Subject: Sprue gripper frame for take-out robots

We fit take-out robots to injection moulding machines. Our customers change moulds weekly, and we keep building a new end-of-arm tool each time. We want one modular sprue gripper frame with four air grippers that a setter can rearrange for the next moulding. We expect to sell 300 a year, as a mid-priced product.

Each gripper carries 0.2 kg at 3 g. It must press with 22 N at the tip of each jaw on 6 bar air, and withstand 8 bar. The jaws should open at least 18 mm, open by themselves when the air is exhausted, and push the sprue no more than 1 mm sideways.

The grippers work in two rows. Row spacing must adjust by at least 110 mm with our robot plate fitted, and each gripper must shift at least 80 mm along its row. A setter must re-aim a gripper by hand, without tools. A key is acceptable for sliding things and for rolling a gripper about its own axis. Every joint must hold 3 N m once locked.

Set flat, the tool must fit within 350 x 360 x 95 mm, and weigh no more than 2.2 kg. It works at up to 50 °C in oil mist and release agent, and its ends must not mark a polished mould.

Our robot plate is 60 mm long and clamps two parallel 18 mm square bars at 31 mm centres. The bars need 6.4 mm slots for our M5 slot nuts. The grippers must also fit our other tools: M10 x 1 shank, two 4.3 mm through holes 16 mm apart, and an M5 port for 4 mm tube. The robot supplies the valve.

We have an assembly shop with saws, presses, lathes and mills, and regular suppliers for sheet metal, springs, mouldings, castings, printed parts, profiles, plating and hardware.

# The design

## What the robot and the setter load

At 3 g, 0.2 kg pulls with 0.2 × 29.4 = 5.9 N. Two jaws at 22 N and a friction of 0.3 hold 13.2 N, a margin of 2.2.

An arm with its gripper weighs about 0.2 kg beyond its mount. Even if it could be pulled straight, 5.9 N at 0.21 m and 5.9 N at 0.11 m give 1.9 N m at its root. The 3 N m asked is therefore the governing case, as it covers knocks.

## Choosing what slides and what bends

| Choice | Taken | Rejected, and why |
|---|---|---|
| Frame | H of slotted rails | A 312 x 322 x 6 mm aluminium plate weighs 1.63 kg, most of the allowance |
| Arm joints | Toothed faces | At the last joint, plain faces of that size hold at most 0.64 kN × 0.15 × 7.6 mm = 0.7 N m |
| Arm lock | One rope and wing nut per arm | A screw at each of six joints means 24 screws and a key |
| Jaws | Both driven | With one fixed jaw, the other needs twice the travel and pushes the sprue sideways |

The plate fixes the spine: two 18 mm rails at 31 mm centres. The crossbars use the same extrusion. Spine rails are 315 mm and crossbars 305 mm.

## Two screws that free both slides

A saddle goes over each crossbar and a cradle under the spine. Two M4 screws pull them together between the spine rails. The saddle's legs stop 0.7 mm above the spine, so the screws squeeze only the rails.

At 1.2 N m a screw gives 1.2 / (0.2 × 0.004) = 1.5 kN. Two friction faces under 3 kN hold 2 × 0.15 × 3 = 0.9 kN in either direction.

## Fixing an arm to a slot

The arm base has a T-shaped keel, 10.4 mm across, under both lips of the 6.4 mm slot. A cross screw draws the foot under two 45° ramps, which lift the keel and press the foot down. I estimate 0.8 kN, still to be tested. The front edge of the foot is 8.2 mm from the keel's middle, so tipping needs about 6.6 N m. A 6.1 mm tongue in the slot keeps the arm square.

The T cannot drop into the slot. Adding an arm means pulling off an end cap and sliding it in.

## One wing nut for six joints

Five cast links turn the rope through 45, 90, 90, 90 and 45°. Each of the six joints has 36 radial teeth on a 19 mm face, so it sets in 10° steps. A 10 mm spigot centres it.

- **Pull:** 2 N m on the M8 nut gives 2 / (0.2 × 0.008) = 1.25 kN. I count on 1.2 kN.
- **Loss:** the rope bends through 360° in all. With friction of 0.10 to 0.15, 0.64 to 0.47 kN reaches the head.
- **Hold at the last joint:** the flanks rise 0.7 mm in 0.83 mm, a slope of 0.84. At a mean radius of 7.6 mm that gives 4.1 to 3.0 N m, before friction between the teeth.

The links' size limits the bend radius to 12.1 mm on the coil's axis, which I take for the rope. A 3 mm 7 x 7 x 7 rope has 0.11 mm wires, which bend at 205,000 × 0.11 / 24.2 = 930 MPa. Pull adds about 360 MPa, against a strength of 1770 MPa. A 7 x 7 rope has 0.33 mm wires and would reach 2800 MPa.

The nut backs off 1.5 mm. If one joint takes all of it, 1.3 mm of spigot still stands past the teeth's middle plane. One extension spring round the rope keeps the loosened joints in mesh, so they click round one at a time.

## Getting 22 N out of a 15 mm thick gripper

Two opposed pistons share a 12 mm cross bore. At 6 bar each pushes 0.6 × 113 = 68 N on a tail 18 mm behind the pivot. The tip is 36 mm ahead. The return spring takes 30 N at 9.25 mm when shut, which leaves (68 × 18 − 30 × 9.25) / 36 = 26 N, less seal friction.

Each jaw swings 17°, for a tip opening of 22 mm. A round tooth on one jaw works in a fork of the other, so they meet in the middle.

An M5 screw clamps the gripper to the head with 2 / (0.2 × 0.005) = 2 kN. The shoulder alone holds 0.15 × 2 × 7.9 = 2.4 N m against roll. The far washer must supply the rest.

## What 300 tools a year pays for

| Pieces | Material | Process |
|---|---|---|
| Spine rails, crossbars | Aluminium 6063-T6 | Extruded, sawn, anodised |
| Saddles, cradles | Aluminium 6061-T6 | Extruded, sawn, drilled, anodised |
| End caps | Silicone | Compression moulded |
| Bases, feet, links, heads, wing nuts | Stainless steel 304 | Investment cast |
| Studs, rope terminals, anchors | Stainless steel 304 | Turned |
| Gripper bodies | Aluminium 7075-T6 | Turned, milled, anodised |
| Jaws, counter jaws | Aluminium 7075-T6 | Milled, hard anodised |
| Pistons | Acetal | Turned |
| Jaw springs | Spring steel | Coiled |

There are 36 castings in a tool, 10,800 a year, which justifies dies that form the teeth. Wide links need no machining. A narrow link's second face lies at 45° and its socket is bored afterwards. Rope, extension springs, O-rings, pins, elbows, non-return valves and fasteners are bought.

## Air, assembly and rope changes

Each gripper's elbow takes one 4 mm tube from the robot's valve; the tubes are not part of the tool. An in-line non-return valve, with push-in ends to suit the robot's feed tube, is to be packed with each tool, but isn't in the model yet. It goes into the feed right ahead of the robot's valve, after any branch to other valves. The frame has no electrics.

1. Lay the spine rails in the cradles, add crossbars and saddles, and tighten.
2. Swage the anchor to the rope, screw the spring onto it, string on the head and links, then swage the terminal.
3. Screw on the stud, setting the slack, and add base, wing nut and lock nut.
4. Fit the foot and slide the arm into its slot.
5. Build the grippers, clamp them in the heads, and push on the caps.

The terminal is too long for a wide link's bend. A worn rope has to be cut out and a new one swaged in place.

## Verdict against the order

| Target | Verdict |
|---|---|
| 0.2 kg at 3 g | Met by calculation, margin 2.2 at 22 N, or 1.7 if its weight adds to the 3 g |
| 22 N at 6 bar | 26 N before seal friction; to be tested |
| 8 bar | Jaw tail sees about 46 MPa; pressure to be tested |
| Opening 18 mm | Met, 22 mm |
| Opens without air | The spring leaves 19 × 8.3 / 18.4 = 8.6 N to push each piston home against its seal; to be tested. The same spring would drop a sprue if supply failed, so the planned non-return valve is to trap the air ahead of the robot's valve; how long the jaws then hold is to be tested. They stay under pressure until the robot's valve vents them, which the setter must do before touching the tool. A robot valve that vents when its current fails would still drop the sprue: the buyer must say if his does |
| Sideways push 1 mm | Fork play gives about 0.3 mm at the tip, pin play adds to it; to be tested |
| Row spacing 110 mm | Met, 315 − 34 − 90 − 60 = 131 mm, with arms turned clear |
| Shift along row 80 mm | Met, 89.5 mm on the shorter side; but the foot's screw takes a cross driver, and needs a socket head to suit a key |
| Re-aim without tools | Met, by wing nut: 2 N m takes 61 N on each ear |
| 3 N m at every joint | To be tested; the last joint has no margin at the higher rope friction, and roll relies on the washer. Before release, the teeth need steeper flanks, and the gripper's shoulder needs teeth or a tighter screw |
| 350 x 360 x 95 mm | Met, 312 x 322 x about 84 mm |
| 2.2 kg | About 1.95 kg estimated, over my own 1.7 kg allowance; to be weighed |
| Plate, slots, gripper fittings | Met: 18 mm rails at 31 mm, 6.4 mm slots, M10 x 1 shank, 4.3 mm holes 16 mm apart, M5 port with 4 mm elbow. The buyer has yet to confirm that his nuts fit the slots' 14.6 x 3.5 mm chamber |
| 50 °C, oil, release agent | At 50 °C the acetal piston grows 0.04 mm in 0.15 mm of play. Silicone caps may swell in oil and silicone release agent; to be tested, and changed to fluorocarbon rubber if they do |
| No marks on the mould | Silicone on all eight rail ends; to be tested |
| Mid-priced | Not costed; suppliers' quotes and the buyer's target price are needed |

Two more points need watching. Rope slack varies by up to 0.5 mm between arm settings, which leaves 1.0 mm to clear 0.7 mm teeth. The saddle's roof may reach about 190 MPa when its screws are tightened, against a yield of 240 MPa; the notch effect of its V lines must be worked out before release.

design.py (build123d, millimetres) builds the pieces and their assembly, and ends with product, the parts list, where each made piece names the folder of its shop programs. Its other words: bodies: what moves as one, the first standing still; joins: how the copies of a body hold; joints: a tree, each at 0 in the pose drawn; stops: copies that meet at the end of a range; couples: gears, screws, belts and cables; followers: pushed along until they touch; springs: their two ends; cables: drawn only; order: each copy with the way it comes from, and how far; show: about six seconds of the product at work; stands: false if it is held, hung or bolted down; mounted: what a wall, door or bench holds; part_of: the larger machine; carries: the load of its use; yearly: how many are made in a year; spec: the ratings, loads, sizes and flows of such a product; drives: what moves each axis; tools: tool points with their payload. Part 1 of 2:

FILE: design.py
"""Modular sprue gripper frame: an H of slotted rails with four toothed snake arms and four air grippers."""

import functools
import math

from build123d import *


# Rail: one extrusion for spine and crossbars
RAIL = 18
SPINE_L = 315
BAR_L = 305
RAIL_CORNER = 0.6
SLOT_W = 6.4
LIP_T = 2.5
CHAMBER_W = 14.6
SLOT_DEPTH = 6
CHAMBER_R = 2
CORE_W, CORE_H = CHAMBER_W, 3.4  # hollow of the web
FLUTE_W = 3.4  # hollow along each lip
FLUTE_DEPTH = 0.6
FLUTE_AT = 6.1
GROOVE_DEPTH = 0.3  # fine V lines on rails, saddles and cradles
GROOVE_PITCH = 4.6
SPINE_PITCH = 31

# End cap
CAP_D = 30
CAP_L = 20.5
CAP_END = 3.5
CAP_TAPER = 0.3
CAP_R = 2.5
CAP_GRIP = 0.8  # the socket is this much under the rail
CAP_DISH_D = 19
CAP_DISH = 0.4

# Saddle and cradle
CLAMP_L = 45  # along the spine
CLAMP_PLAY = 0.3
CLAMP_GAP = 0.7  # under the saddle's legs, so that the screws squeeze the rails
CLAMP_SCREW_PITCH = 31.4
CLAMP_SCREW_L = 25  # M4, tightened to 1.2 N m
SADDLE_W = SPINE_PITCH + RAIL
SADDLE_ROOF = 3
SADDLE_CHAMFER = 2
SADDLE_FLOOR = 6.5
SADDLE_RELIEF = 0.3  # the legs bear on the crossbar's web, clear of its lower lips
SADDLE_VOID_W = 7
SADDLE_VOID_H = 12
SADDLE_TOP_LINES = 16.2
SADDLE_SIDE_LINES = (2.5, 8, 13.5)
CRADLE_WALL = 3
CRADLE_FLOOR = 4
CRADLE_SIDE_H = 15
CRADLE_RIB_H = 12.5
CRADLE_LINE = 7.5
CRADLE_CBORE_D = 8
CRADLE_CBORE = 5.5
EXTRUDED_R = 0.4

SPINE_Z = CAP_D / 2
BAR_Z = SPINE_Z + RAIL
CAP_ON = CAP_L - CAP_END  # length of rail inside a cap
BAR_Y = SPINE_L / 2 - CAP_ON - CLAMP_L / 2
BAR_X = 4.5  # both crossbars as set, off the middle

# Toothed joint, the same at all six places of an arm
RING_D = 19
RING_T = 2.8  # from the teeth's middle plane to the back of the ring
RING_R = 0.4
TEETH = 36
TOOTH_H = 0.7  # at the rim
TOOTH_TIP = 0.3  # flat of the crests, over the middle plane
RECESS_D, RECESS_SLOPE = 11.4, 40  # inside the teeth
SOCKET_D, SOCKET_L = 10.4, 3.1
SPIGOT_D = 10
SPIGOT_L = RING_T  # flush with the back of the next ring; it stays in its socket when one joint takes all the slack
LEAD_IN = 0.3

# Links: two toothed rings joined by two cheeks and a web
WIDE_ANGLE, WIDE_LEG = 90, 12.1  # leg: from a face to where the two axes cross
NARROW_ANGLE, NARROW_LEG = 45, 6.6
LINK_H = 11.6
LINK_CHEEK = 1.8
LINK_EDGE = 7.4  # the cheeks' open edge, from the middle of a ring's back
LINK_CORE_D = 17.8
LINK_FILLET = 1.5
POCKET_R = 0.5  # in the corners of cast pockets
GUIDE_DEPTH = 2.4  # groove in a link's saddle, in which each turn of the taut coil lies along an arc
COIL_BORE = 6.8  # through the spigot
BELL_D, BELL_L = 7.6, 1.4  # its mouth clears the coil's bend at any turn of the joint

# Coil: one extension spring through the whole arm, wound close, stretched by 24 and screwed onto both of the rope's ends.
# Its 43 N keep a loosened arm in mesh (0.4 N m, against 0.11 from its weight), so that the joints click round one at a time.
COIL_D = 6.4
COIL_WIRE = 1.1
COIL_PITCH = 1.5  # as stretched; the turns nearly close inside each bend, where the rope lies
COIL_END_TURNS = 3
COIL_POINTS = 12  # to a turn

# Rope: 7 x 7 x 7 stainless of 1770 MPa, greased, cut to 124. It breaks at 4.4 kN, and at 3.6 on these bends,
# which put 930 MPa into its 0.11 wires; locking adds 360
ROPE_D = 3
ROPE_BEND_R = WIDE_LEG  # one arc from face to face of a wide link

# Arm base, from its toothed face; x points to the links
ARM_H = 18.5  # the arm's axis over the crossbar
ARM_OVERHANG = 10  # the toothed face beyond the middle of the crossbar
BASE_L = 28.5
BASE_W = 15.5
BASE_H = 17
BASE_EDGE = 1
COLLAR_L = 6.5
POCKET_W = 8.3
POCKET_END = 22.7
POCKET_FRONT = 2.4
POCKET_FLARE_W = 11
POCKET_FLARE_Z = 4
RING_SLOT_W, RING_SLOT_Z = 7, 6.8  # the toothed ring is open at the top, and bevelled from this height
WINDOW_FROM, WINDOW_TO, WINDOW_H = 8.5, 21.5, 8
STUD_HOLE, STUD_HOLE_FLATS = 8.6, 6.9  # keeps the stud from turning over all its travel
LUG_W = 8
LUG_T = 5.2
LUG_GAP = 0.8  # left for the screw to draw up
KEEL_W = 9
KEEL_T = 5.8  # round the screw's hole
KEEL_NECK = 5  # in the slot's opening, clear of the lips over all that the screw draws up
KEEL_NECK_H = 1  # the neck begins this far over the bar
TEE_W, TEE_T = 10.4, 2.9  # the keel's head, under both lips
RAMP_H = 1.6  # two ramps of 45 degrees between base and foot
RAMP_LAND = 1.2  # between the keel's way and the rear ramp
RAMP_GAP = 0.5  # the base sinks this far onto the foot when the screw is eased
CAST_R = 0.8

# Foot
FOOT_L = 20
FOOT_W = 17
FOOT_H = 8.5
FOOT_R = 3.5
FOOT_FRONT = 1.8  # behind the toothed face
FOOT_PLAY = 0.3  # round the keel
FOOT_HOLE = 5  # the screw rises in it with the base
TONGUE_W, TONGUE_H = SLOT_W - FOOT_PLAY, 2  # keeps the arm square to the bar within about a degree
FOOT_SCREW_H = 4.5
FOOT_SCREW_L = 25  # tightened to 1.3 N m

# Wing nut: 2 N m on its greased thread put 1.2 kN into the rope
HUB_AF = 16
HUB_L = 10.5
HUB_BOSS_D, HUB_BOSS_L = 14, 0.8
HUB_CBORE_D, HUB_CBORE = 8.8, 1.5  # narrower than the washer, which stops the nut
WING_T = 4
WING_ROOT, WING_ROOT_H = 7.3, 6.3  # where a wing starts inside the hub
EAR_R = 7
EAR_HOLE = 7.5
EAR_AT = 16.4
EAR_BACK = 14  # behind the bearing face
EAR_HEEL = 12  # where the straight inner edge leaves the ear

# Tension stud: a hollow screw on the rope's terminal
SLACK = 1.5  # the wing nut backs off this far, until it meets the washer; set at assembly on the terminal's thread
STUD_D, STUD_PITCH = 8, 1.25  # M8
STUD_HEAD_D, STUD_HEAD_L = 9.3, 3
STUD_HEAD_FLATS = 7.6  # clear of the pocket's sides
STUD_FLATS = 6.5  # along the thread
STUD_NECK_D, STUD_NECK_L = 6.4, 2.5
STUD_L = 34.5
STUD_FRONT = BASE_L + HUB_BOSS_L + HUB_L + SLACK - STUD_L  # the head behind the toothed face, drawn tight
STUD_BORE, STUD_BORE_L = 5, 27.5  # the rest is tapped M4

# Rope terminal and rope anchor: swaged all round onto the degreased rope, drawn as pressed, and proof-pulled to 2.5 kN.
# The terminal's neck yields at 3 kN; a hard hand on the wing nut gives 2.4
ROPE_HOLE, SWAGED_HOLE = 3.2, 2.4  # as drilled, and closed on the rope
NOSE_D, NOSE_L = 5, 5
NOSE_NECK, NOSE_RELIEF = 4.1, 1.6
NOSE_GROOVE, NOSE_FLANK = 0.65, 30  # floor and flanks of the helix that the coil's end turns screw into
NOSE_GRIP = 0.15  # over the coil's bore (+-0.1): the end turns wrap tight when a turning joint would unscrew them
NOSE_ROOT = COIL_D - 2 * COIL_WIRE + NOSE_GRIP
BARREL_D, BARREL_GRIP, BARREL_END = 4.8, 20.5, 2.5
TIP_D, TIP_PITCH, TIP_L = 4, 0.7, 6.5  # M4; it stands this far out of the stud, for the lock nut
TIP_NECK_D, TIP_NECK_L = 3.1, 1.3
BARREL_TO = NOSE_L + BARREL_GRIP + BARREL_END
TERMINAL_L = STUD_FRONT - SLACK + STUD_L + TIP_L
ANCHOR_D, ANCHOR_L = 9.4, 13  # a thick button behind the head's ring

# Head
HEAD_REACH = 25.5  # toothed face to the ball's centre
HEAD_RING_T = 3.8
NECK_D = 17.4
BALL_D = 28
BALL_AF = 21
BALL_EDGE_R = 2
BALL_BORE = 14.5
BALL_SIDE_BORE = 14
ANCHOR_SEAT = NOSE_L
NECK_BORE = 13
NECK_WINDOW_TO, NECK_WINDOW_H = 13, 10.4
NECK_WINDOW_FLOOR = 3.5  # from the axis
NECK_TAB_TO, NECK_TAB_H = 10.4, 6  # a tab of the ring lies in each window; ring and ball are one casting

# Gripper, from its shoulder; x points to the jaws' tips
BODY_L, BODY_W, BODY_T = 44, 30, 15  # a round bar with two flats
BODY_CHAMFER = 1
BODY_CORNER = 4
SHANK_D, SHANK_L = 10, 19
SHANK_PITCH = 1  # M10 x 1
PILOT_D, PILOT_L = 13.9, 3  # in the head's near wall
SHANK_NECK_D, SHANK_NECK_L = 8.5, 1.6
SHANK_NUT_AF, SHANK_NUT_D, SHANK_NUT_T = 12, 13.7, 4  # flush with the shank's end; its corners bear in the head's far wall
MOUNT_D, MOUNT_PITCH, MOUNT_X = 4.3, 16, 4
PORT_X = 5
PORT_THREAD = 5.5  # M5 air port in the face
PORT_DRILL = 8
END_THREAD = 15.5  # M5 air port in the shank; it takes the plug, and the mounting screw in front of that
END_DRILL = 17
PLUG_AT, PLUG_L = 9, 5  # set in thread sealant
AIR_WAY_D = 3
BORE_D, BORE_X = 12, 14
MOUTH_D = 12.6  # the seal passes the tail's slot without touching
MOUTH_CONE_D, MOUTH_CONE = 12.5, 30  # then this cone squeezes it
JAW_SLOT_W = 8.2
JAW_SLOT_FLOOR = 10.3  # from the middle; the open jaws stop on it
JAW_SLOT_END = 22.5
JAW_SLOT_R = 3.2
PIVOT_X, PIVOT_Y = 32, 10.5
PIN_D, PIN_L, PIN_WALL = 3.5, 14, 0.75
GRIPPER_SCREW_L = 12  # tightened to 2 N m
WIDE_WASHER_D, WIDE_WASHER_T, WIDE_WASHER_HOLE = 18, 2, 5.5  # ISO 7094 M5

# Jaw, drawn open, from its pivot
JAW_T = 8
JAW_SWING = 17
JAW_REACH = 36  # pivot to tip, along the gripping face
JAW_TIP_H = 5.5
JAW_TIP_R = 1.5
JAW_HUB_R, JAW_HUB_CORNER = 5.5, 1
JAW_HOLE = 3.7  # the spring pin swells a little between its two holes
JAW_CREST = (-3.5, 5.7)  # where the tail's back meets the finger's
JAW_NOSE_R = 2.2  # bears on the piston
JAW_NOSE = (-18.4, -1.3)
JAW_TEETH, JAW_TOOTH_PITCH, JAW_TOOTH_DEPTH = 12, 2, 0.85
JAW_FIRST_TOOTH = 1.5  # from the tip to the first groove
JAW_INSIDE_R = 2.1
JAW_HEEL = 11  # where the gripping face begins
JAW_STEP = 1.5  # run of the slope behind the last tooth

# One round tooth of the jaw works in a fork of the counter jaw: both swing alike and meet in the middle, which ends the pistons' stroke
KNUCKLE_D, KNUCKLE_NECK = 3.5, 2.7  # greased
KNUCKLE_REACH = PIVOT_Y / math.cos(math.radians(JAW_SWING / 2))  # on the line of the pivots at half swing
FORK_W, FORK_GAP = 6.8, 3.6
FORK_PAST, FORK_DEPTH = 0.7, 3  # beyond the knuckle's centre, and from there to the root

# Jaw spring: 19 N open and 30 N shut, 520 to 880 MPa with its bend; shut it is 24.8 long, and solid at 19.6
SPRING_AT = 8.3
SPRING_SEAT = 15  # from the gripper's middle
SPRING_POCKET_D, SPRING_POCKET_L = 6.4, 3.5
SPRING_BOW = 1.5  # beyond that the pocket is this much longer toward the tip, for the spring's bend
SPRING_D, SPRING_WIRE, SPRING_COILS, SPRING_FREE = 6, 0.85, 20, 40

# Piston
PISTON_D = 11.85
PISTON_GAP = 0.5  # from the middle of the bore, at rest
PISTON_L = PIVOT_Y + JAW_NOSE[1] - JAW_NOSE_R - PISTON_GAP
SEAL_ID, SEAL_CORD = 9, 1.5
SEAL_GROOVE_D, SEAL_GROOVE_W, SEAL_LAND = 9.4, 2, 1.2

# Push-in elbow, M5 for 4 mm tube
ELBOW_TUBE = 4
ELBOW_THREAD_L = 4
ELBOW_HEX, ELBOW_HEX_H = 8, 5
ELBOW_NECK_D = 7.6
ELBOW_BODY_D, ELBOW_BODY_FROM = 9.6, 6
ELBOW_AXIS_H = 11.5
ELBOW_REACH = 16.5
ELBOW_COLLAR = 2.4
ELBOW_ORIFICE = 2.5
ELBOW_RIB_T, ELBOW_RIB_H, ELBOW_RIB_R = 1.2, 0.4, 3  # round the outside of the bend

# Metric fasteners
M4, M4_CORE, M4_CLEAR = 4, 3.3, 4.5
M5, M5_CORE, M5_PITCH = 5, 4.2, 0.8
M8_CORE = 6.8
WASHER_D, WASHER_T = 10, 0.8
LOCK_WASHER_D, LOCK_WASHER_T = 7.6, 0.9

# The arms as set: crossbar (-1 front, 1 rear), place along it, turn of the wing nut, of the six toothed joints, of the gripper and of its elbow
ARMS = [
    (-1, -82, 23, (0, 0, 190, -10, 180, 190), 3, 10),
    (-1, 92, 0, (180, 10, 180, -10, 180, 180), 6, 25),
    (1, -84.5, -24, (180, 0, 180, -10, 180, 190), -3, -5),
    (1, 92, 78, (-10, 10, 170, 0, 170, 180), 12, -10),
]
NARROW, WIDE = (NARROW_ANGLE, NARROW_LEG), (WIDE_ANGLE, WIDE_LEG)
CHAIN = [NARROW, WIDE, WIDE, WIDE, NARROW]

ON_BASE = (Align.CENTER, Align.CENTER, Align.MIN)
UNDER = (Align.CENTER, Align.CENTER, Align.MAX)


def sin(degrees):
    return math.sin(math.radians(degrees))


def cos(degrees):
    return math.cos(math.radians(degrees))


def tan(degrees):
    return math.tan(math.radians(degrees))


def turned(point, degrees):
    """A point of the plane, turned about the origin."""
    x, y = point
    return x * cos(degrees) - y * sin(degrees), x * sin(degrees) + y * cos(degrees)


def near(shapes, *points):
    """The vertex or edge that lies nearest to each point."""
    return [min(shapes, key=lambda s: (s.center() - Vector(p)).length) for p in points]


# ---------------------------------------------------------------- frame


def rail_section():
    face = RAIL / 2
    half = [(SLOT_W / 2, face), (SLOT_W / 2, face - LIP_T), (CHAMBER_W / 2, face - LIP_T), (CHAMBER_W / 2, face - SLOT_DEPTH)]
    flute_r = (FLUTE_W**2 / 4 + FLUTE_DEPTH**2) / (2 * FLUTE_DEPTH)
    with BuildSketch() as slot:
        Polygon(*[(-x, y) for x, y in half], *half[::-1], align=None)
        fillet(slot.vertices().group_by(Axis.Y)[0], CHAMBER_R)
        fillet(slot.vertices().filter_by(lambda v: abs(v.X) > CHAMBER_W / 2 - 0.01).group_by(Axis.Y)[-1], EXTRUDED_R)
        with Locations(*[(side * FLUTE_AT, face + flute_r - FLUTE_DEPTH) for side in (-1, 1)]):
            Circle(flute_r)
    with BuildSketch() as section:
        RectangleRounded(RAIL, RAIL, RAIL_CORNER)
        with PolarLocations(0, 2):
            add(slot.sketch, mode=Mode.SUBTRACT)
        fillet(near(section.vertices(), *[(i * SLOT_W / 2, j * face) for i in (-1, 1) for j in (-1, 1)]), EXTRUDED_R)
        with GridLocations(RAIL, GROOVE_PITCH, 2, 3):
            RegularPolygon(GROOVE_DEPTH, 4, mode=Mode.SUBTRACT)
        SlotOverall(CORE_W, CORE_H, mode=Mode.SUBTRACT)
    return section.sketch


def rail(length):
    with BuildPart() as part:
        extrude(rail_section(), amount=length / 2, both=True)
    return part.part


def make_spine_rail():
    return rail(SPINE_L)


def make_crossbar():
    return rail(BAR_L)


def make_end_cap():
    """The mouth lies on z = 0."""
    with BuildPart() as cap:
        Cone(CAP_D / 2, CAP_D / 2 - CAP_TAPER, CAP_L, align=ON_BASE)
        fillet(cap.edges().filter_by(GeomType.CIRCLE).sort_by(Axis.Z)[-1], CAP_R)
        with Locations((0, 0, CAP_L)):
            Cone(CAP_DISH_D / 2 - CAP_DISH, CAP_DISH_D / 2, CAP_DISH, align=UNDER, mode=Mode.SUBTRACT)
        with BuildSketch():
            RectangleRounded(RAIL - CAP_GRIP, RAIL - CAP_GRIP, RAIL_CORNER)
        extrude(amount=CAP_L - CAP_END, mode=Mode.SUBTRACT)
        chamfer(cap.faces().sort_by(Axis.Z)[0].inner_wires()[0].edges(), CAP_GRIP)
    return cap.part


def saddle_section():
    """y = 0 is the top of the spine."""
    top = RAIL + SADDLE_ROOF
    with BuildSketch() as section:
        with Locations((0, CLAMP_GAP)):
            Rectangle(CLAMP_L, top - CLAMP_GAP, align=(Align.CENTER, Align.MIN))
        chamfer(section.vertices().group_by(Axis.Y)[-1], SADDLE_CHAMFER)
        Rectangle(RAIL + CLAMP_PLAY, RAIL, align=(Align.CENTER, Align.MIN), mode=Mode.SUBTRACT)
        Rectangle(RAIL + CLAMP_PLAY + 2 * SADDLE_RELIEF, SLOT_DEPTH, align=(Align.CENTER, Align.MIN), mode=Mode.SUBTRACT)
        fillet(section.vertices().group_by(Axis.Y)[0], 2 * EXTRUDED_R)
        with Locations((0, SADDLE_FLOOR + SADDLE_VOID_H / 2)), GridLocations(CLAMP_SCREW_PITCH, 0, 2, 1):
            RectangleRounded(SADDLE_VOID_W, SADDLE_VOID_H, EXTRUDED_R, mode=Mode.SUBTRACT)
        with Locations(*[(k * SADDLE_TOP_LINES, top) for k in (-1, 0, 1)],
                       *[(side * CLAMP_L / 2, y) for side in (-1, 1) for y in SADDLE_SIDE_LINES]):
            RegularPolygon(GROOVE_DEPTH, 4, mode=Mode.SUBTRACT)
    return section.sketch


def make_saddle():
    with BuildPart() as saddle:
        extrude(saddle_section(), amount=SADDLE_W / 2, both=True)
        with Locations(Plane.XZ), GridLocations(CLAMP_SCREW_PITCH, 0, 2, 1):  # tapped M4
            Cylinder(M4 / 2, SADDLE_FLOOR + 1, align=UNDER, mode=Mode.SUBTRACT)
    return saddle.part


def cradle_section():
    """y = 0 is the underside of the spine."""
    width = SADDLE_W + 2 * CRADLE_WALL
    with BuildSketch() as section:
        with Locations((0, -CRADLE_FLOOR)):
            Rectangle(width, CRADLE_FLOOR + CRADLE_SIDE_H, align=(Align.CENTER, Align.MIN))
        chamfer(section.vertices().group_by(Axis.Y)[0], SADDLE_CHAMFER)
        with GridLocations(SPINE_PITCH, 0, 2, 1):
            Rectangle(RAIL + CLAMP_PLAY, RAIL, align=(Align.CENTER, Align.MIN), mode=Mode.SUBTRACT)
        with Locations((0, CRADLE_RIB_H)):
            Rectangle(SPINE_PITCH, RAIL, align=(Align.CENTER, Align.MIN), mode=Mode.SUBTRACT)
        fillet(section.vertices().filter_by(lambda v: v.Y > CRADLE_LINE), EXTRUDED_R)
        with Locations((0, CRADLE_LINE)), GridLocations(width, 0, 2, 1):
            RegularPolygon(GROOVE_DEPTH, 4, mode=Mode.SUBTRACT)
    return section.sketch


def make_cradle():
    with BuildPart() as cradle:
        extrude(cradle_section(), amount=CLAMP_L / 2, both=True)
        with Locations(Plane.XZ.offset(CRADLE_FLOOR)), GridLocations(0, CLAMP_SCREW_PITCH, 1, 2):
            CounterBoreHole(M4_CLEAR / 2, CRADLE_CBORE_D / 2, CRADLE_CBORE)
    return cradle.part


# ---------------------------------------------------------------- arm


@functools.cache
def tooth_gaps():
    """What a face on z = 0 loses to become a face coupling: all flanks point to the centre, so that any two faces mesh."""
    rise, half, past = TOOTH_H / RING_D, 180 / TEETH, 1.3
    with BuildPart() as gap:
        for r in (RECESS_D / 2 - 0.2, RING_D / 2 + 0.5):
            side, top = past * r * tan(half), -rise * r + past * rise * r * (1 + 1 / cos(half))
            with BuildSketch(Plane.YZ.offset(r)):
                Polygon((0, -rise * r), (side, top), (-side, top), align=None)
        loft(ruled=True)
    with BuildPart() as gaps:
        with Locations((0, 0, -TOOTH_H / 2)):
            Cone(RECESS_D / 2, RECESS_D / 2 + 2 * TOOTH_H / tan(RECESS_SLOPE), 2 * TOOTH_H, align=ON_BASE)
        with PolarLocations(0, TEETH):
            add(gap.part)
    return gaps.part


@functools.cache
def spigot():
    """Centres a joint; it stands on the face z = 0."""
    with BuildPart() as part:
        with Locations((0, 0, SPIGOT_L)):
            Cylinder(SPIGOT_D / 2, SPIGOT_L + TOOTH_H, align=UNDER)
        chamfer(part.edges().filter_by(GeomType.CIRCLE).sort_by(Axis.Z)[-1], LEAD_IN)
    return part.part


@functools.cache
def throat(depth):
    """The coil's way through a spigot, and on under the face z = 0."""
    with BuildPart() as part:
        with Locations((0, 0, SPIGOT_L)):
            Cylinder(COIL_BORE / 2, SPIGOT_L + depth, align=UNDER)
            Cone(COIL_BORE / 2, BELL_D / 2, BELL_L, align=UNDER)
    return part.part


@functools.cache
def socket():
    """The bore for a spigot, under the face z = 0."""
    floor = -TOOTH_H / 2
    with BuildPart() as part:
        with BuildSketch(Plane.XZ):
            Polygon((0, -SOCKET_L), (SOCKET_D / 2, -SOCKET_L), (SOCKET_D / 2, floor - LEAD_IN), (SOCKET_D / 2 + 2 * LEAD_IN, floor + LEAD_IN),
                    (0, floor + LEAD_IN), align=None)
        revolve(axis=Axis.Z)
    return part.part


@functools.cache
def ring(thick):
    """The blank of a toothed ring, under the face z = 0."""
    with BuildPart() as part:
        with Locations((0, 0, TOOTH_TIP)):
            Cylinder(RING_D / 2, thick + TOOTH_TIP, align=UNDER)
        fillet(part.edges().filter_by(GeomType.CIRCLE).sort_by(Axis.Z)[0], RING_R)
    return part.part


# A link's first face looks along -x, half a tooth on from the face that it meets; the second looks along the turned x.
FACE_IN = Plane((0, 0, 0), x_dir=(0, 0, 1), z_dir=(-1, 0, 0)).location * Rot(0, 0, 180 / TEETH)
FACE_OUT = Plane((0, 0, 0), x_dir=(0, 0, 1), z_dir=(1, 0, 0)).location


def across(angle, leg):
    """From a link's first face to its second."""
    return Pos(leg, 0, 0) * Rot(0, 0, angle) * Pos(leg, 0, 0)


def between_rings(angle, leg, back, outer, inner):
    """Corners of the room between a link's faces: back from each face, outer and inner to each side of its axis."""
    far = across(angle, leg)
    second = [(far * Pos(-back, y)).position for y in (-outer, inner)]
    return [(back, inner), (back, -outer), *[(p.X, p.Y) for p in second]]


def rope_bend(angle, leg):
    """The rope in a link: its straight run behind each face, and the length of the arc between them."""
    return leg - ROPE_BEND_R * tan(angle / 2), ROPE_BEND_R * math.radians(angle)


def coil_pocket(angle, leg):
    """Its floor is the saddle on which coil and rope lie all round the bend."""
    with BuildSketch() as pocket:
        Polygon(*between_rings(angle, leg, RING_T, RING_D, COIL_D / 2), align=None)
        with Locations((rope_bend(angle, leg)[0], ROPE_BEND_R)):
            Circle(ROPE_BEND_R - COIL_D / 2 + GUIDE_DEPTH, mode=Mode.SUBTRACT)
    return pocket.sketch


def link(angle, leg):
    far = across(angle, leg)
    second, straight = far * FACE_OUT, rope_bend(angle, leg)[0]
    with BuildPart() as behind:  # all that lies behind the first ring and over the cheek, with a cove between them
        with Locations((RING_T, 0, LINK_H / 2)):
            Box(2 * RING_D, 3 * RING_D, RING_D, align=(Align.MIN, Align.CENTER, Align.MIN))
        fillet(behind.edges().filter_by(Axis.Y).group_by(Axis.Z)[0].sort_by(Axis.X)[0], LINK_FILLET)
    with BuildPart() as relief:
        add(behind.part)
        with Locations(far * Rot(0, 0, 180)):
            add(behind.part, mode=Mode.INTERSECT)
    with BuildPart() as pocket:
        extrude(coil_pocket(angle, leg), amount=LINK_H / 2 - LINK_CHEEK, both=True, dir=(0, 0, 1))
        corners = [e for f in pocket.faces().filter_by(Axis.Z) for e in f.edges()]
        fillet([e for e in corners if Plane(second).to_local_coords(e.center()).Z < -RING_T - 0.1], POCKET_R)
    with BuildPart() as part:
        for face in (FACE_IN, second):
            with BuildSketch(Plane(face).offset(-RING_T)):
                Circle(LINK_CORE_D / 2)
        loft(ruled=True)
        with Locations(Location(), far * Rot(0, 180, 0)):
            add(relief.part, mode=Mode.SUBTRACT)
        with BuildSketch():  # open side, on the outside of the bend
            Polygon(*between_rings(angle, leg, RING_T, RING_D, -LINK_EDGE), align=None)
        extrude(amount=RING_D, both=True, mode=Mode.SUBTRACT)
        with Locations(FACE_IN, second):
            add(ring(RING_T))
        add(pocket.part, mode=Mode.SUBTRACT)
        with Locations(FACE_IN, second):
            add(tooth_gaps(), mode=Mode.SUBTRACT)
        with Locations(FACE_IN):
            add(spigot())
            add(throat(RING_T), mode=Mode.SUBTRACT)
        with Locations(second):
            add(socket(), mode=Mode.SUBTRACT)
        with BuildSketch(Plane.YZ.offset(straight)):  # groove for the coil
            Circle(COIL_D / 2)
        revolve(axis=Axis((straight, ROPE_BEND_R, 0), (0, 0, 1)), revolution_arc=angle, mode=Mode.SUBTRACT)
    return part.part


def make_wide_link():
    return link(*WIDE)


def make_narrow_link():
    return link(*NARROW)


def on_rope(angle, leg, run):
    """A place on the rope, so far from a link's first face."""
    straight, length = rope_bend(angle, leg)
    bent = min(max(run - straight, 0), length)
    return Pos(straight, ROPE_BEND_R) * Rot(0, 0, angle * bent / length) * Pos(run - straight - bent, -ROPE_BEND_R)


def coil(angle, leg):
    """The turns of the arm's one spring that lie in a link, from face to face; drawn link by link, to follow the joints"""
    straight, arc = rope_bend(angle, leg)
    r, length, past = (COIL_D - COIL_WIRE) / 2, arc + 2 * straight, COIL_POINTS * 2 // 3
    steps = math.floor(2 * length / COIL_PITCH) * COIL_POINTS // 2
    points = [(on_rope(angle, leg, length * k / steps) * Pos(0, *turned((0, r), 360 * k / COIL_POINTS))).position for k in range(-past, steps + past + 1)]
    with BuildPart() as part:
        with BuildLine() as path:
            Spline(points)
        with BuildSketch(Plane(path.line @ 0, z_dir=path.line % 0)):
            Circle(COIL_WIRE / 2)
        sweep(path=path.line, is_frenet=True)
        for face in (FACE_IN, across(angle, leg) * FACE_OUT):
            split(bisect_by=Plane(face), keep=Keep.BOTTOM)
    return part.part


def make_wide_coil():
    return coil(*WIDE)


def make_narrow_coil():
    return coil(*NARROW)


def make_end_coil():
    """The same spring's last turns, wound onto the nose of terminal or anchor"""
    with BuildPart() as part:
        with BuildLine() as path:
            Helix(COIL_PITCH, (COIL_END_TURNS + 2) * COIL_PITCH, (COIL_D - COIL_WIRE) / 2, center=(0, 0, -COIL_PITCH))
        with BuildSketch(Plane(path.line @ 0, z_dir=path.line % 0)):
            Circle(COIL_WIRE / 2)
        sweep(path=path.line, is_frenet=True)
        split(bisect_by=Plane.XY, keep=Keep.TOP)
        split(bisect_by=Plane.XY.offset(COIL_END_TURNS * COIL_PITCH), keep=Keep.BOTTOM)
    return part.part


FOOT_TOP = FOOT_H - ARM_H
FOOT_SCREW_Z = FOOT_SCREW_H - ARM_H
LUG_X = -(FOOT_FRONT + FOOT_L + LUG_GAP)
WAY_L = TEE_W + 2 * FOOT_PLAY
RAMP_TOES = (WAY_L / 2 - ARM_OVERHANG, -WAY_L / 2 - ARM_OVERHANG - RAMP_LAND - RAMP_H)  # x of the front and the rear ramp's lower end


def on_ramp(toe, z):
    return toe + z - (FOOT_TOP - RAMP_H), z


def keel_outline():
    """(x, z). The screw draws the foot under both ramps, which lift the keel's head against the lips and press the foot on the bar."""
    front, rear = RAMP_TOES
    inside, pad, low, lips = 1 - BASE_H / 2, FOOT_TOP + RAMP_GAP, FOOT_TOP - RAMP_H, -ARM_H - LIP_T
    neck, step = KEEL_NECK_H - ARM_H, (KEEL_T - KEEL_NECK) / 2
    tee = [(KEEL_T / 2, neck + step), (KEEL_NECK / 2, neck), (KEEL_NECK / 2, lips), (TEE_W / 2, lips), (TEE_W / 2, lips - TEE_T)]
    keel = [(-KEEL_T / 2, pad), *[(-u, z) for u, z in tee], *tee[::-1], (KEEL_T / 2, low)]
    nose = on_ramp(front, FOOT_TOP + RAMP_GAP / 2)
    return [(LUG_X, inside), (LUG_X, low), (rear, low), on_ramp(rear, pad), *[(u - ARM_OVERHANG, z) for u, z in keel], (front, low), nose, (nose[0], inside)]


def stud_hole():
    with BuildSketch() as hole:
        Circle(STUD_HOLE / 2)
        Rectangle(STUD_HOLE_FLATS, 2 * STUD_HOLE, mode=Mode.INTERSECT)
    return hole.sketch


def base_pocket(height):
    """Open at the top, and flared behind the toothed ring."""
    with BuildPart() as pocket:
        for floor, end, wide in ((-SOCKET_D / 2 - LEAD_IN, POCKET_END, POCKET_W), (POCKET_FLARE_Z, COLLAR_L, POCKET_FLARE_W)):
            with BuildSketch(Plane.XY.offset(floor)):
                with Locations((-(end + POCKET_FRONT) / 2, 0)):
                    RectangleRounded(end - POCKET_FRONT, wide, CAST_R)
            extrude(amount=height - floor)
        fillet(pocket.faces().sort_by(Axis.Z)[0].edges(), POCKET_R)
        with BuildSketch(Plane.YZ.offset(TOOTH_H)):  # slot through the ring
            slot, top = RING_SLOT_W / 2, POCKET_FLARE_W / 2
            half = [(slot, 0), (slot, RING_SLOT_Z), (top, RING_SLOT_Z + top - slot), (top, height)]
            Polygon(*half, *[(-y, z) for y, z in half[::-1]], align=None)
        extrude(amount=-(TOOTH_H + POCKET_FRONT + CAST_R))
    return pocket.part


def make_arm_base():
    with BuildPart() as base:
        with BuildSketch(Plane.YZ.offset(-BASE_L)):
            Rectangle(BASE_W, BASE_H)
        extrude(amount=BASE_L - COLLAR_L)
        chamfer(base.edges().filter_by(Axis.X), BASE_EDGE)
        fillet(base.faces().sort_by(Axis.X)[0].edges(), CAST_R)
        with Locations(FACE_OUT):
            add(ring(COLLAR_L + RING_R))
            add(tooth_gaps(), mode=Mode.SUBTRACT)
        with BuildSketch(Plane.YZ.offset(LUG_X)):  # lug for the foot's screw
            Rectangle(LUG_W, -FOOT_SCREW_Z, align=(Align.CENTER, Align.MAX))
            with Locations((0, FOOT_SCREW_Z)):
                Circle(LUG_W / 2)
        extrude(amount=-LUG_T)
        with BuildSketch(Plane.XZ):  # keel and ramps
            Polygon(*keel_outline(), align=None)
        extrude(amount=KEEL_W / 2, both=True)
        add(base_pocket(RING_D), mode=Mode.SUBTRACT)
        with BuildSketch(Plane.XZ):  # side windows
            with Locations((-(WINDOW_FROM + WINDOW_TO) / 2, 0)):
                RectangleRounded(WINDOW_TO - WINDOW_FROM, WINDOW_H, CAST_R)
        extrude(amount=RING_D, both=True, mode=Mode.SUBTRACT)
        with Locations(FACE_OUT):
            add(socket(), mode=Mode.SUBTRACT)
        with BuildSketch(Plane.YZ.offset(-BASE_L)):
            add(stud_hole())
        extrude(amount=BASE_L - POCKET_END + CAST_R, mode=Mode.SUBTRACT)
        with Locations(Plane.YZ.offset(LUG_X)), Locations((0, FOOT_SCREW_Z)):
            Cylinder(M4_CLEAR / 2, FOOT_L, align=ON_BASE, mode=Mode.SUBTRACT)
            Cylinder(M4 / 2, LUG_T, align=UNDER, mode=Mode.SUBTRACT)  # tapped M4
    return base.part


def keel_way(top):
    """Through the foot for the keel, with the front ramp, and a notch with the rear ramp"""
    front, rear = RAMP_TOES
    wide, low, floor, end = KEEL_W + 2 * FOOT_PLAY, FOOT_TOP - RAMP_H, FOOT_TOP - RAMP_H - RAMP_GAP, LUG_X - LUG_T
    with BuildPart() as room:
        with BuildSketch(Plane.XY.offset(top)):
            with Locations((-ARM_OVERHANG, 0)):
                RectangleRounded(WAY_L, wide, EXTRUDED_R)
        extrude(amount=-top - ARM_H - TONGUE_H)
        with BuildSketch(Plane.XZ):
            Polygon((-ARM_OVERHANG, low), (front, low), on_ramp(front, FOOT_TOP), (front + RAMP_H, top), (-ARM_OVERHANG, top), align=None)
            Polygon((end, floor), on_ramp(rear, floor), on_ramp(rear, FOOT_TOP), (rear + RAMP_H, top), (end, top), align=None)
        extrude(amount=wide / 2, both=True)
    return room.part


def make_foot():
    """In the coordinates of its arm base."""
    with BuildPart() as foot:
        with BuildSketch(Plane.YZ.offset(-FOOT_FRONT)) as section:
            with Locations((0, -ARM_H)):
                Rectangle(FOOT_W, FOOT_H, align=(Align.CENTER, Align.MIN))
            fillet(section.vertices().group_by(Axis.Y)[-1], FOOT_R)
        extrude(amount=-FOOT_L)
        fillet([e for f in foot.faces().filter_by(Axis.X) for e in f.edges() if e.center().Z > 0.1 - ARM_H], CAST_R)
        with BuildSketch(Plane.XY.offset(-ARM_H)) as tongue:
            with Locations((-ARM_OVERHANG, 0)):
                Rectangle(TONGUE_W, FOOT_W)
            chamfer(tongue.vertices(), LEAD_IN)
        extrude(amount=-TONGUE_H)
        add(keel_way(0), mode=Mode.SUBTRACT)
        with Locations(Plane.YZ), Locations((0, FOOT_SCREW_Z)):
            Hole(FOOT_HOLE / 2, 2 * FOOT_L)
    return foot.part


def make_wing_nut():
    """The bearing face lies on z = 0."""
    top = HUB_BOSS_L + HUB_L
    heel = (EAR_HEEL, EAR_BACK + math.sqrt(EAR_R**2 - (EAR_AT - EAR_HEEL) ** 2))
    root = Vector(WING_ROOT, HUB_BOSS_L + LEAD_IN)
    to_ear = Vector(EAR_AT, EAR_BACK) - root
    lean = math.degrees(math.atan2(to_ear.Y, to_ear.X) - math.asin(EAR_R / to_ear.length))
    shoulder = (EAR_AT + EAR_R * sin(lean), EAR_BACK - EAR_R * cos(lean))
    with BuildPart() as wing:
        with BuildSketch(Plane.XZ) as outline:
            with BuildLine():
                Polyline(heel, (WING_ROOT, WING_ROOT_H), root, shoulder)
                ThreePointArc(shoulder, (EAR_AT + EAR_R, EAR_BACK), heel)
            make_face()
            fillet(near(outline.vertices(), heel), 2 * CAST_R)
            with Locations((EAR_AT, EAR_BACK)):
                Circle(EAR_HOLE / 2, mode=Mode.SUBTRACT)
        extrude(amount=WING_T / 2, both=True)
        fillet([e for f in wing.faces().filter_by(Axis.Y) for e in f.edges()], CAST_R)
    with BuildPart() as nut:
        with BuildSketch(Plane.XY.offset(HUB_BOSS_L)):
            RegularPolygon(HUB_AF / 2, 6, major_radius=False)
        extrude(amount=HUB_L)
        fillet(nut.edges().filter_by(Axis.Z), CAST_R)
        fillet(nut.faces().sort_by(Axis.Z)[-1].edges(), CAST_R / 2)
        Cylinder(HUB_BOSS_D / 2, HUB_BOSS_L, align=ON_BASE)
        with PolarLocations(0, 2):
            add(wing.part)
        with Locations((0, 0, top)):
            CounterBoreHole(STUD_D / 2, HUB_CBORE_D / 2, HUB_CBORE)  # tapped M8
    return nut.part


def stud_profile():
    """(radius, z) from the head's face on z = 0 to the washer's seat."""
    neck = STUD_HEAD_L + STUD_NECK_L
    return [(STUD_HEAD_D / 2 - LEAD_IN, 0), (STUD_HEAD_D / 2, LEAD_IN), (STUD_HEAD_D / 2, STUD_HEAD_L),
            (STUD_NECK_D / 2, STUD_HEAD_L), (STUD_NECK_D / 2, neck), (STUD_D / 2, neck),
            (STUD_D / 2, STUD_L - LEAD_IN), (STUD_D / 2 - LEAD_IN, STUD_L)]


def make_tension_stud():
    with BuildPart() as stud:
        with BuildSketch(Plane.XZ):
            Polygon((0, 0), *stud_profile(), (0, STUD_L), align=None)
        revolve(axis=Axis.Z)
        for flats, start in ((STUD_HEAD_FLATS, 0), (STUD_FLATS, STUD_HEAD_L)):
            with Locations((0, 0, start)), GridLocations(0, flats + STUD_HEAD_D, 1, 2):
                Box(STUD_HEAD_D, STUD_HEAD_D, STUD_L, align=ON_BASE, mode=Mode.SUBTRACT)
        Cylinder(STUD_BORE / 2, STUD_BORE_L, align=ON_BASE, mode=Mode.SUBTRACT)
        chamfer(stud.faces().sort_by(Axis.Z)[0].inner_wires()[0].edges(), LEAD_IN)
        Cylinder(TIP_D / 2, STUD_L, align=ON_BASE, mode=Mode.SUBTRACT)  # tapped M4
    return stud.part


# (radius, z) of the plug for the coil, from its tip on z = 0
NOSE = [(NOSE_NECK / 2, 0), (NOSE_D / 2, (NOSE_D - NOSE_NECK) / 2), (NOSE_D / 2, NOSE_L - NOSE_RELIEF), (NOSE_NECK / 2, NOSE_L - NOSE_RELIEF), (NOSE_NECK / 2, NOSE_L)]


def nose_groove():
    """One turn of the helix."""
    root, out = NOSE_ROOT / 2, NOSE_D / 2 + 0.1
    floor, mouth = NOSE_GROOVE / 2, NOSE_GROOVE / 2 + (out - root) * tan(NOSE_FLANK)
    with BuildPart() as groove:
        with BuildLine() as path:
            Helix(COIL_PITCH, COIL_PITCH, root)
        with BuildSketch(Plane.XZ):
            Polygon((root, -floor), (out, -mouth), (out, mouth), (root, floor), align=None)
        sweep(path=path.line, is_frenet=True)
    return groove.part


def rope_end(outline, hole, grip):
    """A fitting with that outline behind its nose; the rope's hole has this size over the length that grips."""
    with BuildPart() as part:
        with BuildSketch(Plane.XZ):
            Polygon((0, 0), *NOSE, *outline, (0, outline[-1][1]), align=None)
        revolve(axis=Axis.Z)
        with Locations(*[(0, 0, k * COIL_PITCH) for k in range(-1, COIL_END_TURNS)]):
            add(nose_groove(), mode=Mode.SUBTRACT)
        Cylinder(ROPE_HOLE / 2, NOSE_L, align=ON_BASE, mode=Mode.SUBTRACT)
        Cylinder(hole / 2, NOSE_L + grip, align=ON_BASE, mode=Mode.SUBTRACT)
    return part.part


def terminal(barrel, hole):
    """A plain barrel, then the M4 thread."""
    neck, lead = BARREL_TO + TIP_NECK_L, (TIP_D - TIP_NECK_D) / 2
    pressed = NOSE_L + BARREL_GRIP
    return rope_end([(barrel / 2, NOSE_L), (barrel / 2, pressed - LEAD_IN), (BARREL_D / 2, pressed + LEAD_IN),
                     (BARREL_D / 2, BARREL_TO - LEAD_IN), (BARREL_D / 2 - LEAD_IN, BARREL_TO), (TIP_NECK_D / 2, BARREL_TO), (TIP_NECK_D / 2, neck),
                     (TIP_D / 2, neck), (TIP_D / 2, TERMINAL_L - lead), (TIP_NECK_D / 2, TERMINAL_L)], hole, BARREL_GRIP)


def make_rope_terminal():
    return terminal(BARREL_D, SWAGED_HOLE)


def anchor(button, hole, length):
    end = NOSE_L + length
    return rope_end([(button / 2, NOSE_L), (button / 2, end)], hole, length)


def make_rope_anchor():
    return anchor(ANCHOR_D, SWAGED_HOLE, ANCHOR_L)


def ball_bore(d, start):
    """Out of the ball along z, with a chamfer at the flat."""
    flat = BALL_AF / 2
    with BuildPart() as part:
        with BuildSketch(Plane.XZ):
            Polygon((0, start), (d / 2, start), (d / 2, flat - LEAD_IN), (d / 2 + 2 * LEAD_IN, flat + LEAD_IN), (0, flat + LEAD_IN), align=None)
        revolve(axis=Axis.Z)
    return part.part


def neck_tab():
    with BuildSketch() as tab:
        with Locations((RING_T, 0)):
            Rectangle(NECK_TAB_TO - RING_T, NECK_TAB_H, align=(Align.MIN, Align.CENTER))
        fillet(tab.vertices().group_by(Axis.X)[-1], CAST_R)
    return tab.sketch


def neck_window(reach):
    """A U round the ring's tab, through the neck's wall at -y."""
    with BuildPart() as window:
        with BuildSketch(Plane.XZ.offset(NECK_WINDOW_FLOOR)):
            with Locations((HEAD_RING_T, 0)):
                RectangleRounded(NECK_WINDOW_TO - HEAD_RING_T, NECK_WINDOW_H, POCKET_R, align=(Align.MIN, Align.CENTER))
            add(neck_tab(), mode=Mode.SUBTRACT)
        extrude(amount=reach)
    return window.part


def make_head():
    """The toothed face lies on x = 0; the gripper seats on the flat at +y."""
    centre = (HEAD_REACH, 0, 0)
    with BuildPart() as tabs:
        extrude(Plane.XZ * neck_tab(), amount=RING_D, both=True)
        with Locations(Plane.YZ):
            Cylinder(RING_D / 2, HEAD_REACH, align=ON_BASE, mode=Mode.INTERSECT)
    with BuildPart() as hollow:
        with Locations(Plane.YZ.offset(ANCHOR_SEAT)):
            Cylinder(NECK_BORE / 2, HEAD_REACH - ANCHOR_SEAT, align=ON_BASE)
        fillet(hollow.faces().sort_by(Axis.X)[0].edges(), CAST_R)
    with BuildPart() as head:
        with Locations(centre):
            Sphere(BALL_D / 2, rotation=(0, 90, 0))
        with Locations((HEAD_REACH + BALL_AF / 2, 0, 0)):
            Box(2 * BALL_D, BALL_AF, BALL_AF, align=(Align.MAX, Align.CENTER, Align.CENTER), mode=Mode.INTERSECT)
        fillet([e for f in head.faces().filter_by(GeomType.PLANE) for e in f.edges()], BALL_EDGE_R)
        with Locations(Plane.YZ.offset(RING_T)):
            Cylinder(NECK_D / 2, HEAD_REACH - RING_T, align=ON_BASE)
        add(tabs.part)
        with Locations(centre):  # upright bore, right through
            add(ball_bore(BALL_BORE, -1), mode=Mode.SUBTRACT)
            add(ball_bore(BALL_BORE, 0), rotation=(180, 0, 0), mode=Mode.SUBTRACT)
        for facing in ((1, 0, 0), (0, -1, 0), (0, 1, 0)):
            with Locations(Plane(centre, z_dir=facing)):
                add(ball_bore(BALL_SIDE_BORE, 1), mode=Mode.SUBTRACT)
        with Locations(FACE_IN):
            add(ring(HEAD_RING_T))
            add(tooth_gaps(), mode=Mode.SUBTRACT)
            add(spigot())
            add(throat(ANCHOR_SEAT), mode=Mode.SUBTRACT)
        add(hollow.part, mode=Mode.SUBTRACT)
        with Locations(Location(), Rot(180, 0, 0)):
            add(neck_window(RING_D), mode=Mode.SUBTRACT)
    return head.part

# ---------------------------------------------------------------- gripper


def make_gripper_body():
    with BuildPart() as body:
        with BuildSketch() as outline:  # bar, pilot, and shank with an M10 x 1 thread
            neck, lead = PILOT_L + SHANK_NECK_L, (SHANK_D - SHANK_NECK_D) / 2
            Polygon((BODY_L, 0), (BODY_L, BODY_W / 2), (BODY_CHAMFER, BODY_W / 2), (0, BODY_W / 2 - BODY_CHAMFER), (0, PILOT_D / 2),
                    (LEAD_IN - PILOT_L, PILOT_D / 2), (-PILOT_L, PILOT_D / 2 - LEAD_IN), (-PILOT_L, SHANK_NECK_D / 2), (-neck, SHANK_NECK_D / 2),
                    (-neck, SHANK_D / 2), (lead - SHANK_L, SHANK_D / 2), (-SHANK_L, SHANK_NECK_D / 2), (-SHANK_L, 0), align=None)
            fillet(near(outline.vertices(), (BODY_L, BODY_W / 2)), BODY_CORNER)
        revolve(axis=Axis.X)
        Box(3 * BODY_L, 2 * BODY_W, BODY_T, mode=Mode.INTERSECT)
        with BuildSketch(Plane.XZ.offset(-JAW_SLOT_FLOOR)):  # slots for the jaws' tails
            with Locations((BORE_X, 0)):
                Rectangle(BODY_L, JAW_SLOT_W, align=(Align.MIN, Align.CENTER))
        tail_slot = extrude(amount=-BODY_W, mode=Mode.SUBTRACT)
        mirror(tail_slot, Plane.XZ, mode=Mode.SUBTRACT)
        with BuildSketch(Plane.XZ):  # fork for the jaws, and the cylinder bore
            with Locations((JAW_SLOT_END, 0)):
                RectangleRounded(BODY_L, JAW_SLOT_W, JAW_SLOT_R, align=(Align.MIN, Align.CENTER))
            with Locations((BORE_X, 0)):
                Circle(BORE_D / 2)
        extrude(amount=BODY_W, both=True, mode=Mode.SUBTRACT)
        with BuildSketch():  # the bore's mouths
            cone = (MOUTH_CONE_D - BORE_D) / 2 / tan(MOUTH_CONE)
            mouth = [(0, JAW_SLOT_FLOOR - cone), (BORE_D / 2, JAW_SLOT_FLOOR - cone), (MOUTH_CONE_D / 2, JAW_SLOT_FLOOR), (MOUTH_D / 2, JAW_SLOT_FLOOR),
                     (MOUTH_D / 2, BODY_W), (0, BODY_W)]
            with Locations((BORE_X, 0)):
                Polygon(*mouth, align=None)
            mirror(about=Plane.XZ)
        revolve(axis=Axis((BORE_X, 0, 0), (0, 1, 0)), mode=Mode.SUBTRACT)
        with Locations((MOUNT_X, 0)), GridLocations(0, MOUNT_PITCH, 1, 2):
            Hole(MOUNT_D / 2)
        with Locations((PIVOT_X, 0)), GridLocations(0, 2 * PIVOT_Y, 1, 2):
            Hole(PIN_D / 2)
        with Locations((PORT_X, 0, BODY_T / 2)):  # M5 air port
            Cylinder(M5 / 2, PORT_THREAD, align=UNDER, mode=Mode.SUBTRACT)
            Cylinder(M5_CORE / 2, PORT_DRILL, align=UNDER, mode=Mode.SUBTRACT)
        with Locations(Plane.YZ.offset(-SHANK_L)):  # M5 air port, and the air way on to the bore
            Cylinder(M5 / 2, END_THREAD, align=ON_BASE, mode=Mode.SUBTRACT)
            Cylinder(M5_CORE / 2, END_DRILL, align=ON_BASE, mode=Mode.SUBTRACT)
            Cylinder(AIR_WAY_D / 2, SHANK_L + BORE_X, align=ON_BASE, mode=Mode.SUBTRACT)
    return body.part


def on_grip(along, above=0):
    """A place on the open jaw, measured along its gripping face from the pivot, and back from that face."""
    return turned((along, above - PIVOT_Y), JAW_SWING)


MESH = Rot(0, 0, JAW_SWING / 2) * Pos(0, -KNUCKLE_REACH)  # the knuckle's centre on an open jaw; y points to the pivot


def knuckle():
    with BuildSketch() as tooth:
        Circle(KNUCKLE_D / 2)
        Rectangle(KNUCKLE_NECK, KNUCKLE_REACH, align=(Align.CENTER, Align.MIN))
        fillet(tooth.vertices().filter_by(lambda v: 0.1 < v.Y < KNUCKLE_D), JAW_INSIDE_R)
    return tooth.sketch


def fork():
    with BuildSketch() as horns:
        with Locations((0, -FORK_PAST)):
            Rectangle(FORK_W, KNUCKLE_REACH, align=(Align.CENTER, Align.MIN))
            SlotOverall(2 * FORK_DEPTH, FORK_GAP, rotation=90, mode=Mode.SUBTRACT)
        fillet(horns.vertices().group_by(Axis.Y)[0], LEAD_IN)
    return horns.sketch


def jaw_outline(coupling):
    """The tail's underside lies on the slot's floor; its round nose reaches into the bore."""
    stop, relief = JAW_SLOT_FLOOR - PIVOT_Y, -JAW_HUB_R
    nose_x, nose_y = JAW_NOSE
    rear = nose_x - JAW_NOSE_R
    back = (rear, JAW_CREST[1] - (JAW_CREST[0] - rear) * tan(JAW_SWING))
    heel = on_grip(JAW_HEEL)
    hub_in, hub = (-JAW_HUB_R, stop), (-JAW_HUB_R, relief)
    step, tip = (heel[0] - JAW_STEP, relief), on_grip(JAW_REACH, JAW_TIP_H)
    blend_x = nose_x + math.sqrt((JAW_NOSE_R + JAW_INSIDE_R) ** 2 - (stop - JAW_INSIDE_R - nose_y) ** 2)
    share = JAW_NOSE_R / (JAW_NOSE_R + JAW_INSIDE_R)
    meet = (nose_x + share * (blend_x - nose_x), nose_y + share * (stop - JAW_INSIDE_R - nose_y))
    with BuildSketch() as outline:
        with BuildLine():
            ThreePointArc((rear, nose_y), (nose_x, nose_y - JAW_NOSE_R), meet)
            RadiusArc(meet, (blend_x, stop), JAW_INSIDE_R)
            Polyline((blend_x, stop), hub_in, hub, step, heel, on_grip(JAW_REACH), tip, JAW_CREST, back, (rear, nose_y))
        make_face()
        fillet(near(outline.vertices(), tip), JAW_TIP_R)
        add(MESH * coupling)
        roots = outline.vertices().filter_by(lambda v: abs(v.Y - relief) < 0.01 and abs(v.X) < JAW_HUB_R - 0.01)
        fillet([*roots, *near(outline.vertices(), hub_in, step)], JAW_INSIDE_R)
        fillet(near(outline.vertices(), hub), JAW_HUB_CORNER)
        fillet(near(outline.vertices(), JAW_CREST), JAW_REACH / 2)
    return outline.sketch


def jaw(coupling):
    seat = Plane.XZ.offset(PIVOT_Y - SPRING_SEAT)
    with BuildPart() as part:
        extrude(jaw_outline(coupling), amount=JAW_T / 2, both=True)
        with BuildSketch():  # serration
            with Locations(*[on_grip(JAW_REACH - JAW_FIRST_TOOTH - k * JAW_TOOTH_PITCH) for k in range(JAW_TEETH)]):
                RegularPolygon(JAW_TOOTH_DEPTH, 4, rotation=JAW_SWING)
        extrude(amount=JAW_T, both=True, mode=Mode.SUBTRACT)
        Hole(JAW_HOLE / 2)
        with Locations(seat), Locations((SPRING_AT, 0)):  # spring pocket
            Cylinder(SPRING_POCKET_D / 2, SPRING_POCKET_L, align=ON_BASE, mode=Mode.SUBTRACT)
        with BuildSketch(seat.offset(SPRING_POCKET_L)):
            with Locations((SPRING_AT + SPRING_BOW / 2, 0)):
                SlotCenterToCenter(SPRING_BOW, SPRING_POCKET_D)
        extrude(amount=SPRING_SEAT, mode=Mode.SUBTRACT)
    return part.part


def make_jaw():
    return jaw(knuckle())


def make_counter_jaw():
    return jaw(fork())


def make_piston():
    """The face under pressure lies on z = 0"""
    with BuildPart() as piston:
        Cylinder(PISTON_D / 2, PISTON_L, align=ON_BASE)
        chamfer(piston.edges().filter_by(GeomType.CIRCLE), LEAD_IN)
        with BuildSketch(Plane.XY.offset(SEAL_LAND)):
            Circle(PISTON_D)
            Circle(SEAL_GROOVE_D / 2, mode=Mode.SUBTRACT)
        extrude(amount=SEAL_GROOVE_W, mode=Mode.SUBTRACT)
    return piston.part


def make_jaw_spring():
    with BuildPart() as spring:
        with BuildSketch():
            Circle(SPRING_D / 2)
            Circle(SPRING_D / 2 - SPRING_WIRE, mode=Mode.SUBTRACT)
        extrude(amount=2 * SPRING_SEAT)
    return spring.part


# ---------------------------------------------------------------- bought parts


def make_piston_seal():
    with BuildPart() as seal:
        Torus((SEAL_ID + SEAL_CORD) / 2, SEAL_CORD / 2)
    return seal.part


def make_pivot_pin():
    """Its slot faces outward; the jaw bears on the opposite side."""
    with BuildPart() as pin:
        Cylinder(PIN_D / 2, PIN_L)
        chamfer(pin.edges().filter_by(GeomType.CIRCLE), PIN_WALL / 3)
        Hole(PIN_D / 2 - PIN_WALL)
        Box(PIN_WALL / 2, PIN_D, PIN_L, align=(Align.CENTER, Align.MIN, Align.CENTER), mode=Mode.SUBTRACT)
    return pin.part


def cap_screw(d, length, head_d, key):
    """ISO 4762."""
    with BuildPart() as screw:
        Cylinder(head_d / 2, d, align=ON_BASE)
        chamfer(screw.faces().sort_by(Axis.Z)[-1].edges(), 0.4)
        Cylinder(d / 2, length, align=UNDER)
        chamfer(screw.faces().sort_by(Axis.Z)[0].edges(), 0.12 * d)
        with BuildSketch(Plane.XY.offset(d)):
            RegularPolygon(key / 2, 6, major_radius=False)
        extrude(amount=-0.55 * d, mode=Mode.SUBTRACT)
    return screw.part


def make_clamp_screw():
    return cap_screw(M4, CLAMP_SCREW_L, 7, 3)


def make_gripper_screw():
    return cap_screw(M5, GRIPPER_SCREW_L, 8.5, 4)


def make_port_plug():
    """ISO 4026 M5."""
    with BuildPart() as plug:
        Cylinder(M5 / 2, PLUG_L, align=UNDER)
        chamfer(plug.faces().sort_by(Axis.Z)[0].edges(), 0.6)
        with BuildSketch():
            RegularPolygon(2.5 / 2, 6, major_radius=False)
        extrude(amount=-2, mode=Mode.SUBTRACT)
    return plug.part


def make_foot_screw():
    """ISO 7045 M4."""
    with BuildPart() as screw:
        Cylinder(8 / 2, 3.1, align=ON_BASE)
        fillet(screw.faces().sort_by(Axis.Z)[-1].edges(), 1.7)
        Cylinder(M4 / 2, FOOT_SCREW_L, align=UNDER)
        chamfer(screw.faces().sort_by(Axis.Z)[0].edges(), 0.45)
        with Locations((0, 0, 3.1)), PolarLocations(0, 2, angular_range=180):
            Box(4.4, 1, 1.85, align=UNDER, mode=Mode.SUBTRACT)
    return screw.part


def hexagon_nut(d, flats, corners, thick):
    with BuildPart() as nut:
        Cylinder(corners / 2, thick, align=ON_BASE)
        chamfer(nut.edges().filter_by(GeomType.CIRCLE), 0.5)
        with BuildSketch():
            RegularPolygon(flats / 2, 6, major_radius=False)
        extrude(amount=thick, mode=Mode.INTERSECT)
        Hole(d / 2)
    return nut.part


def make_stud_nut():
    """ISO 4032 M4."""
    return hexagon_nut(TIP_D, 7, 8.1, 3.2)


def make_shank_nut():
    return hexagon_nut(SHANK_D, SHANK_NUT_AF, SHANK_NUT_D, SHANK_NUT_T)


def washer(outside, bore, thick):
    with BuildPart() as part:
        Cylinder(outside / 2, thick, align=ON_BASE)
        Hole(bore / 2)
    return part.part


def make_stud_washer():
    return washer(WASHER_D, 4.3, WASHER_T)


def make_wide_washer():
    return washer(WIDE_WASHER_D, WIDE_WASHER_HOLE, WIDE_WASHER_T)


def make_lock_washer():
    with BuildPart() as part:
        add(washer(LOCK_WASHER_D, 4.1, LOCK_WASHER_T))
        with Locations(Location((LOCK_WASHER_D / 2, 0, LOCK_WASHER_T / 2), (30, 0, 0))):
            Box(LOCK_WASHER_D / 2, 0.3, 4 * LOCK_WASHER_T, mode=Mode.SUBTRACT)
    return part.part


ELBOW_OUT = Plane((0, 0, ELBOW_AXIS_H), x_dir=(0, 1, 0), z_dir=(1, 0, 0))


def make_elbow_stud():
    with BuildPart() as stud:
        with BuildSketch():
            RegularPolygon(ELBOW_HEX / 2, 6, major_radius=False)
        extrude(amount=ELBOW_HEX_H)
        Cylinder(M5 / 2, ELBOW_THREAD_L, align=UNDER)
        chamfer(stud.faces().sort_by(Axis.Z)[0].edges(), 0.5)
        Cylinder(ELBOW_ORIFICE / 2 + 1, ELBOW_HEX_H + 3, align=ON_BASE)
        Hole(ELBOW_ORIFICE / 2)
    return stud.part
